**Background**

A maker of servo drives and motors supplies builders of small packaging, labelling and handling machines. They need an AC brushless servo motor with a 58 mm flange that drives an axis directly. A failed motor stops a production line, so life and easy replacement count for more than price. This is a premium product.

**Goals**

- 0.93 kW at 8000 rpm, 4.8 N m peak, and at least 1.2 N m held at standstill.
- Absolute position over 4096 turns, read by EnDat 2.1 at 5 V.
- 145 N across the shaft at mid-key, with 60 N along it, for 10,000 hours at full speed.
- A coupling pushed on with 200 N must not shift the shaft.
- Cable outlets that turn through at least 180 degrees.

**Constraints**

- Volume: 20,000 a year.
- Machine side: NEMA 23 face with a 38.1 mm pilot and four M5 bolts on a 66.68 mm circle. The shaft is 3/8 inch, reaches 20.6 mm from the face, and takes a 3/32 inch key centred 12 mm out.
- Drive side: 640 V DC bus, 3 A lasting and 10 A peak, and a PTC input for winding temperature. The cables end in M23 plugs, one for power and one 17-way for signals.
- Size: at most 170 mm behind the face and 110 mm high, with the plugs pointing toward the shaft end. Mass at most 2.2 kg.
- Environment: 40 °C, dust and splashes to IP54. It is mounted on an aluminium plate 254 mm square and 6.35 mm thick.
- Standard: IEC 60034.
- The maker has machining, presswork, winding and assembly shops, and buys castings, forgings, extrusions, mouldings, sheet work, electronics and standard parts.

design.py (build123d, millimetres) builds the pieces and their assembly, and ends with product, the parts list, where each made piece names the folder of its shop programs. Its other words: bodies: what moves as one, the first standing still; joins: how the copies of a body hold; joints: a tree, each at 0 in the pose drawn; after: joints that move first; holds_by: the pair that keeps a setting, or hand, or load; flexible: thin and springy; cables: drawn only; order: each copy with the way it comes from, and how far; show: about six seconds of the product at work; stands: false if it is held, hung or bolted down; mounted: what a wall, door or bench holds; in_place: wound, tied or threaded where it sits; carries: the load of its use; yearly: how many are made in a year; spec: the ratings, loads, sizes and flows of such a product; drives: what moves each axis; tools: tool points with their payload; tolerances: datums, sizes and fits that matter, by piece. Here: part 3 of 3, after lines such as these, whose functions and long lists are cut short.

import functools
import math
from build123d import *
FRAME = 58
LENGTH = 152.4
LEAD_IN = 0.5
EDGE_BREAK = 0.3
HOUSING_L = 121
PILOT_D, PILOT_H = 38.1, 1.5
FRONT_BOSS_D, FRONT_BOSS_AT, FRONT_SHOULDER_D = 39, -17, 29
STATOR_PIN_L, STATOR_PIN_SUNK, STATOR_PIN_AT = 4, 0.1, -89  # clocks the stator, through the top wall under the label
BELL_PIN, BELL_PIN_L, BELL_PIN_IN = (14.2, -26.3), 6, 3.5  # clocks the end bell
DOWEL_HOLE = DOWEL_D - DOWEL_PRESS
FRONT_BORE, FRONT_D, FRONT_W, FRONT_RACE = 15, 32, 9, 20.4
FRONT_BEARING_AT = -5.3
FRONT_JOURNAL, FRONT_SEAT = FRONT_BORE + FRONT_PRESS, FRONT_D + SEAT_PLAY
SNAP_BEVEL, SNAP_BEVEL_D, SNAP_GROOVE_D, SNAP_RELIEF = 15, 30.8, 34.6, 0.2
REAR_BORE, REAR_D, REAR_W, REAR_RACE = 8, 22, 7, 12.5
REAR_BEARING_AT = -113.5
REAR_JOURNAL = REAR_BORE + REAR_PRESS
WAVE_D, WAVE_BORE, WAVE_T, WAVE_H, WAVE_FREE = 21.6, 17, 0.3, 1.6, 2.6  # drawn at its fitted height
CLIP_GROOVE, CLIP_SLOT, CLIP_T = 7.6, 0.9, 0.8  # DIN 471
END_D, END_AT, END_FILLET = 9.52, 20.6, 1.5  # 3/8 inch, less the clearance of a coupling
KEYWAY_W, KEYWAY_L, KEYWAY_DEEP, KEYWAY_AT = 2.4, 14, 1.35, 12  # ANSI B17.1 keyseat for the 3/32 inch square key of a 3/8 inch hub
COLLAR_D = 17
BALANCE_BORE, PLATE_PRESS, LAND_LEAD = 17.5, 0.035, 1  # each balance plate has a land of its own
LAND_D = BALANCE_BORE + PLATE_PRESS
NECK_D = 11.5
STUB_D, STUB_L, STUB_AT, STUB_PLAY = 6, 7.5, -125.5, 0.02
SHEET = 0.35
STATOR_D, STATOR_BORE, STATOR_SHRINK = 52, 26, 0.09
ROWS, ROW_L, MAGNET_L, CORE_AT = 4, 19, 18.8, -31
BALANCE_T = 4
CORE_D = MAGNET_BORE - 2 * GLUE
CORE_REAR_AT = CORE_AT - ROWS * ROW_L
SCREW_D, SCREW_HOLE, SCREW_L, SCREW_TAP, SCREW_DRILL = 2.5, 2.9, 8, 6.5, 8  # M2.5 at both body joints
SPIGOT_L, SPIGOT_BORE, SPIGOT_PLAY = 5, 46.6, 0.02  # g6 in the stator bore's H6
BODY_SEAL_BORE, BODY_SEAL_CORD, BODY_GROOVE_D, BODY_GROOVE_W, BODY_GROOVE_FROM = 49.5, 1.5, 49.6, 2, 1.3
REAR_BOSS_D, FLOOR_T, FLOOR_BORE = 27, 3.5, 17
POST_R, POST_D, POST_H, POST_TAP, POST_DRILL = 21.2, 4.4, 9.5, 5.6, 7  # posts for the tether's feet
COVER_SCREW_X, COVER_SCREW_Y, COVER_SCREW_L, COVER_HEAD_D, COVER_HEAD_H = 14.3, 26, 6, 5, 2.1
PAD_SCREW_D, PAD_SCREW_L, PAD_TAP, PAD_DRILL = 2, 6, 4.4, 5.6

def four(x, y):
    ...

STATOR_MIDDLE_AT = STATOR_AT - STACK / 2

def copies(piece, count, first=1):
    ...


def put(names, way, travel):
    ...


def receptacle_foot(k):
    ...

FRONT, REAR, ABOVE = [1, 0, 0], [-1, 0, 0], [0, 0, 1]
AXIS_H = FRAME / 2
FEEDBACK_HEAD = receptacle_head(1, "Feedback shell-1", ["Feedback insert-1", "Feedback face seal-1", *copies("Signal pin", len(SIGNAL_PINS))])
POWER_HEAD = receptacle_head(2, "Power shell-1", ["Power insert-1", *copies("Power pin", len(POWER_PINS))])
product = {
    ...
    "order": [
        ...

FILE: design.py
        put("Hub screw, thread lock-1", REAR, 25),  # tightened with the encoder's zero on a pole
        put(copies("Tether screw, thread lock", 2), REAR, 32),
        put("Harness plug-1", REAR, 15),
        # the pins are crimped to their leads and latched in with the cap off; each receptacle is listed whole
        put([*receptacle_foot(1), *FEEDBACK_HEAD], ABOVE, 45),
        put([*receptacle_foot(2), *POWER_HEAD], ABOVE, 45),
        *[{"put": [screw], "path": [[0, 0, PAD_SCREW_L + 0.5], [math.copysign(20, x), 0, 0]]}  # each head is swivelled aside for the driver
          for screw, (x, _) in zip(copies("Receptacle screw, thread lock", 8), 2 * four(1, 1))],
        put("Cover O-ring-1", REAR, 5),
        put("Rear cover-1", REAR, 6),
        put(copies("Cover screw, thread lock", 4), REAR, 10),
        put("Rating label-1", ABOVE, 5),
    ],
    "show": [
        {"move": {"feedback swivel": -100, "power swivel": 100}, "seconds": 1},
        {"move": {"shaft": 90}, "seconds": 0.6},
        {"move": {"shaft": -90}, "seconds": 0.8},
        {"move": {"shaft": 1440}, "seconds": 2.6, "steady": True},
        {"move": {"feedback swivel": 0, "power swivel": 0}, "seconds": 1},
    ],
    "tolerances": {
        "Housing": {"general": "ISO 2768-mK", "datums": [[PILOT_D / 2 + 3, 0, 0], [PILOT_D / 2, 0, PILOT_H / 2]], "features": [
            {"at": [PILOT_D / 2, 0, PILOT_H / 2], "size": "h7"},
            {"at": [FRONT_SEAT / 2, 0, FRONT_BEARING_AT - FRONT_W / 2], "size": [-0.011, 0.005], "position": 0.04, "ra": 0.8},
            {"at": [(FRONT_SEAT + FRONT_SHOULDER_D) / 4, 0, FRONT_BEARING_AT - FRONT_W], "place": 0.03},  # with the groove, keeps the snap ring within its take-up
            {"at": [(FRONT_SEAT + SNAP_GROOVE_D) / 4, 0, FRONT_BEARING_AT - SNAP_RELIEF], "place": 0.03},
            {"at": [SNAP_GROOVE_D / 2, 0, FRONT_BEARING_AT], "size": "H11"},
            {"at": [FRAME / 2 - 1, 0, -HOUSING_L], "place": 0.05},
            {"at": [STATOR_D / 2, 0, STATOR_MIDDLE_AT], "size": "H6", "position": 0.03},
            {"at": [DOWEL_HOLE / 2, FRAME / 2 - 1, STATOR_PIN_AT], "size": "H7", "position": 0.1},
            {"at": [*BELL_PIN, 1 - HOUSING_L], "size": "H7", "position": 0.1}]},
        "End bell": {"general": "ISO 2768-mK", "datums": [[FRAME / 2 - 1, 0, 0], [STATOR_D / 2, 0, BODY_GROOVE_FROM / 2]], "features": [
            {"at": [(STATOR_D - SPIGOT_PLAY) / 2, 0, BODY_GROOVE_FROM / 2], "size": "js6"},
            {"at": [BODY_GROOVE_D / 2, 0, BODY_GROOVE_FROM + BODY_GROOVE_W / 2], "size": "js9", "ra": 1.6},
            {"at": [REAR_D / 2, 0, REAR_BEARING_AT + HOUSING_L - REAR_W / 2], "size": "H7", "position": 0.02, "ra": 0.8},
            {"at": [(REAR_D + FLOOR_BORE) / 4, 0, REAR_BEARING_AT + HOUSING_L - REAR_W - WAVE_H], "place": 0.05},
            {"at": [*BELL_PIN, -1], "position": 0.1},
            {"at": [POST_R + SCREW_D / 2 + LEAD_IN, 0, -FLOOR_T - POST_H], "place": 0.15}]},
        "Shaft": {"general": "ISO 2768-mK", "datums": [[(COLLAR_D + FRONT_BORE) / 4, 0, FRONT_BEARING_AT - FRONT_W], [FRONT_JOURNAL / 2, 0, FRONT_BEARING_AT]], "features": [
            {"at": [-END_D / 2, 0, KEYWAY_AT], "size": "js6", "ra": 0.8},
            *[{"at": [END_D / 2 - KEYWAY_DEEP / 2, side * KEYWAY_W / 2, KEYWAY_AT], "place": 0.02} for side in (-1, 1)],  # 2.36 to 2.44 wide: a light drive fit to a close slip on the key
            {"at": [FRONT_JOURNAL / 2, 0, FRONT_BEARING_AT - FRONT_W / 2], "size": "js5", "ra": 0.4},
            {"at": [REAR_JOURNAL / 2, 0, REAR_BEARING_AT - REAR_W / 2], "size": "js5", "ra": 0.4},
            *[{"at": [LAND_D / 2, 0, at], "size": "js6"} for at in (CORE_AT + BALANCE_T / 2, CORE_REAR_AT - BALANCE_T / 2)],
            {"at": [CORE_D / 2, 0, STATOR_MIDDLE_AT], "size": "js7", "position": 0.02},
            {"at": [(STUB_D - STUB_PLAY) / 2, 0, STUB_AT - STUB_L / 2], "size": "js6", "position": 0.02, "ra": 0.8},
            {"at": [(NECK_D + REAR_BORE) / 4, 0, REAR_BEARING_AT], "place": 0.05},  # sets the wave spring's height
            {"at": [(CLIP_GROOVE + REAR_BORE) / 4, 0, REAR_BEARING_AT - REAR_W - CLIP_SLOT], "place": 0.05},  # leaves the circlip its room
            {"at": [STUB_D / 2 + EDGE_BREAK, 0, STUB_AT], "place": 0.1}]},  # sets the tether's deflection
        "Stator lamination": {"general": "DIN 6930-m", "features": [
            {"at": [(STATOR_D + STATOR_SHRINK) / 2, 0, SHEET / 2], "size": [-0.03, 0.05]}]},  # tight in the warm housing too, and free in it at 180 C
        "Balance plate": {"general": "ISO 2768-mK", "features": [{"at": [BALANCE_BORE / 2, 0, BALANCE_T / 2], "size": "JS7"}]},
    },
    "stands": False,
    "mounted": ["Housing-1"],
    "carries": [{"on": ["Shaft-1"], "newtons": 145}],
    "spec": {"grams": 1660, "size": [COVER_HEAD_H + LENGTH + END_AT, FRAME, None], "volts": 640, "watts": 930, "ip": 54, "rpm": 8000,
             "mates": [["Housing-1", "NEMA 23"]],
             "loads": [{"joint": "shaft", "newton_metres": 4.8}, {"on": "Shaft-1", "newtons": 60, "way": REAR, "at": [END_AT, 0, AXIS_H]}]},
}
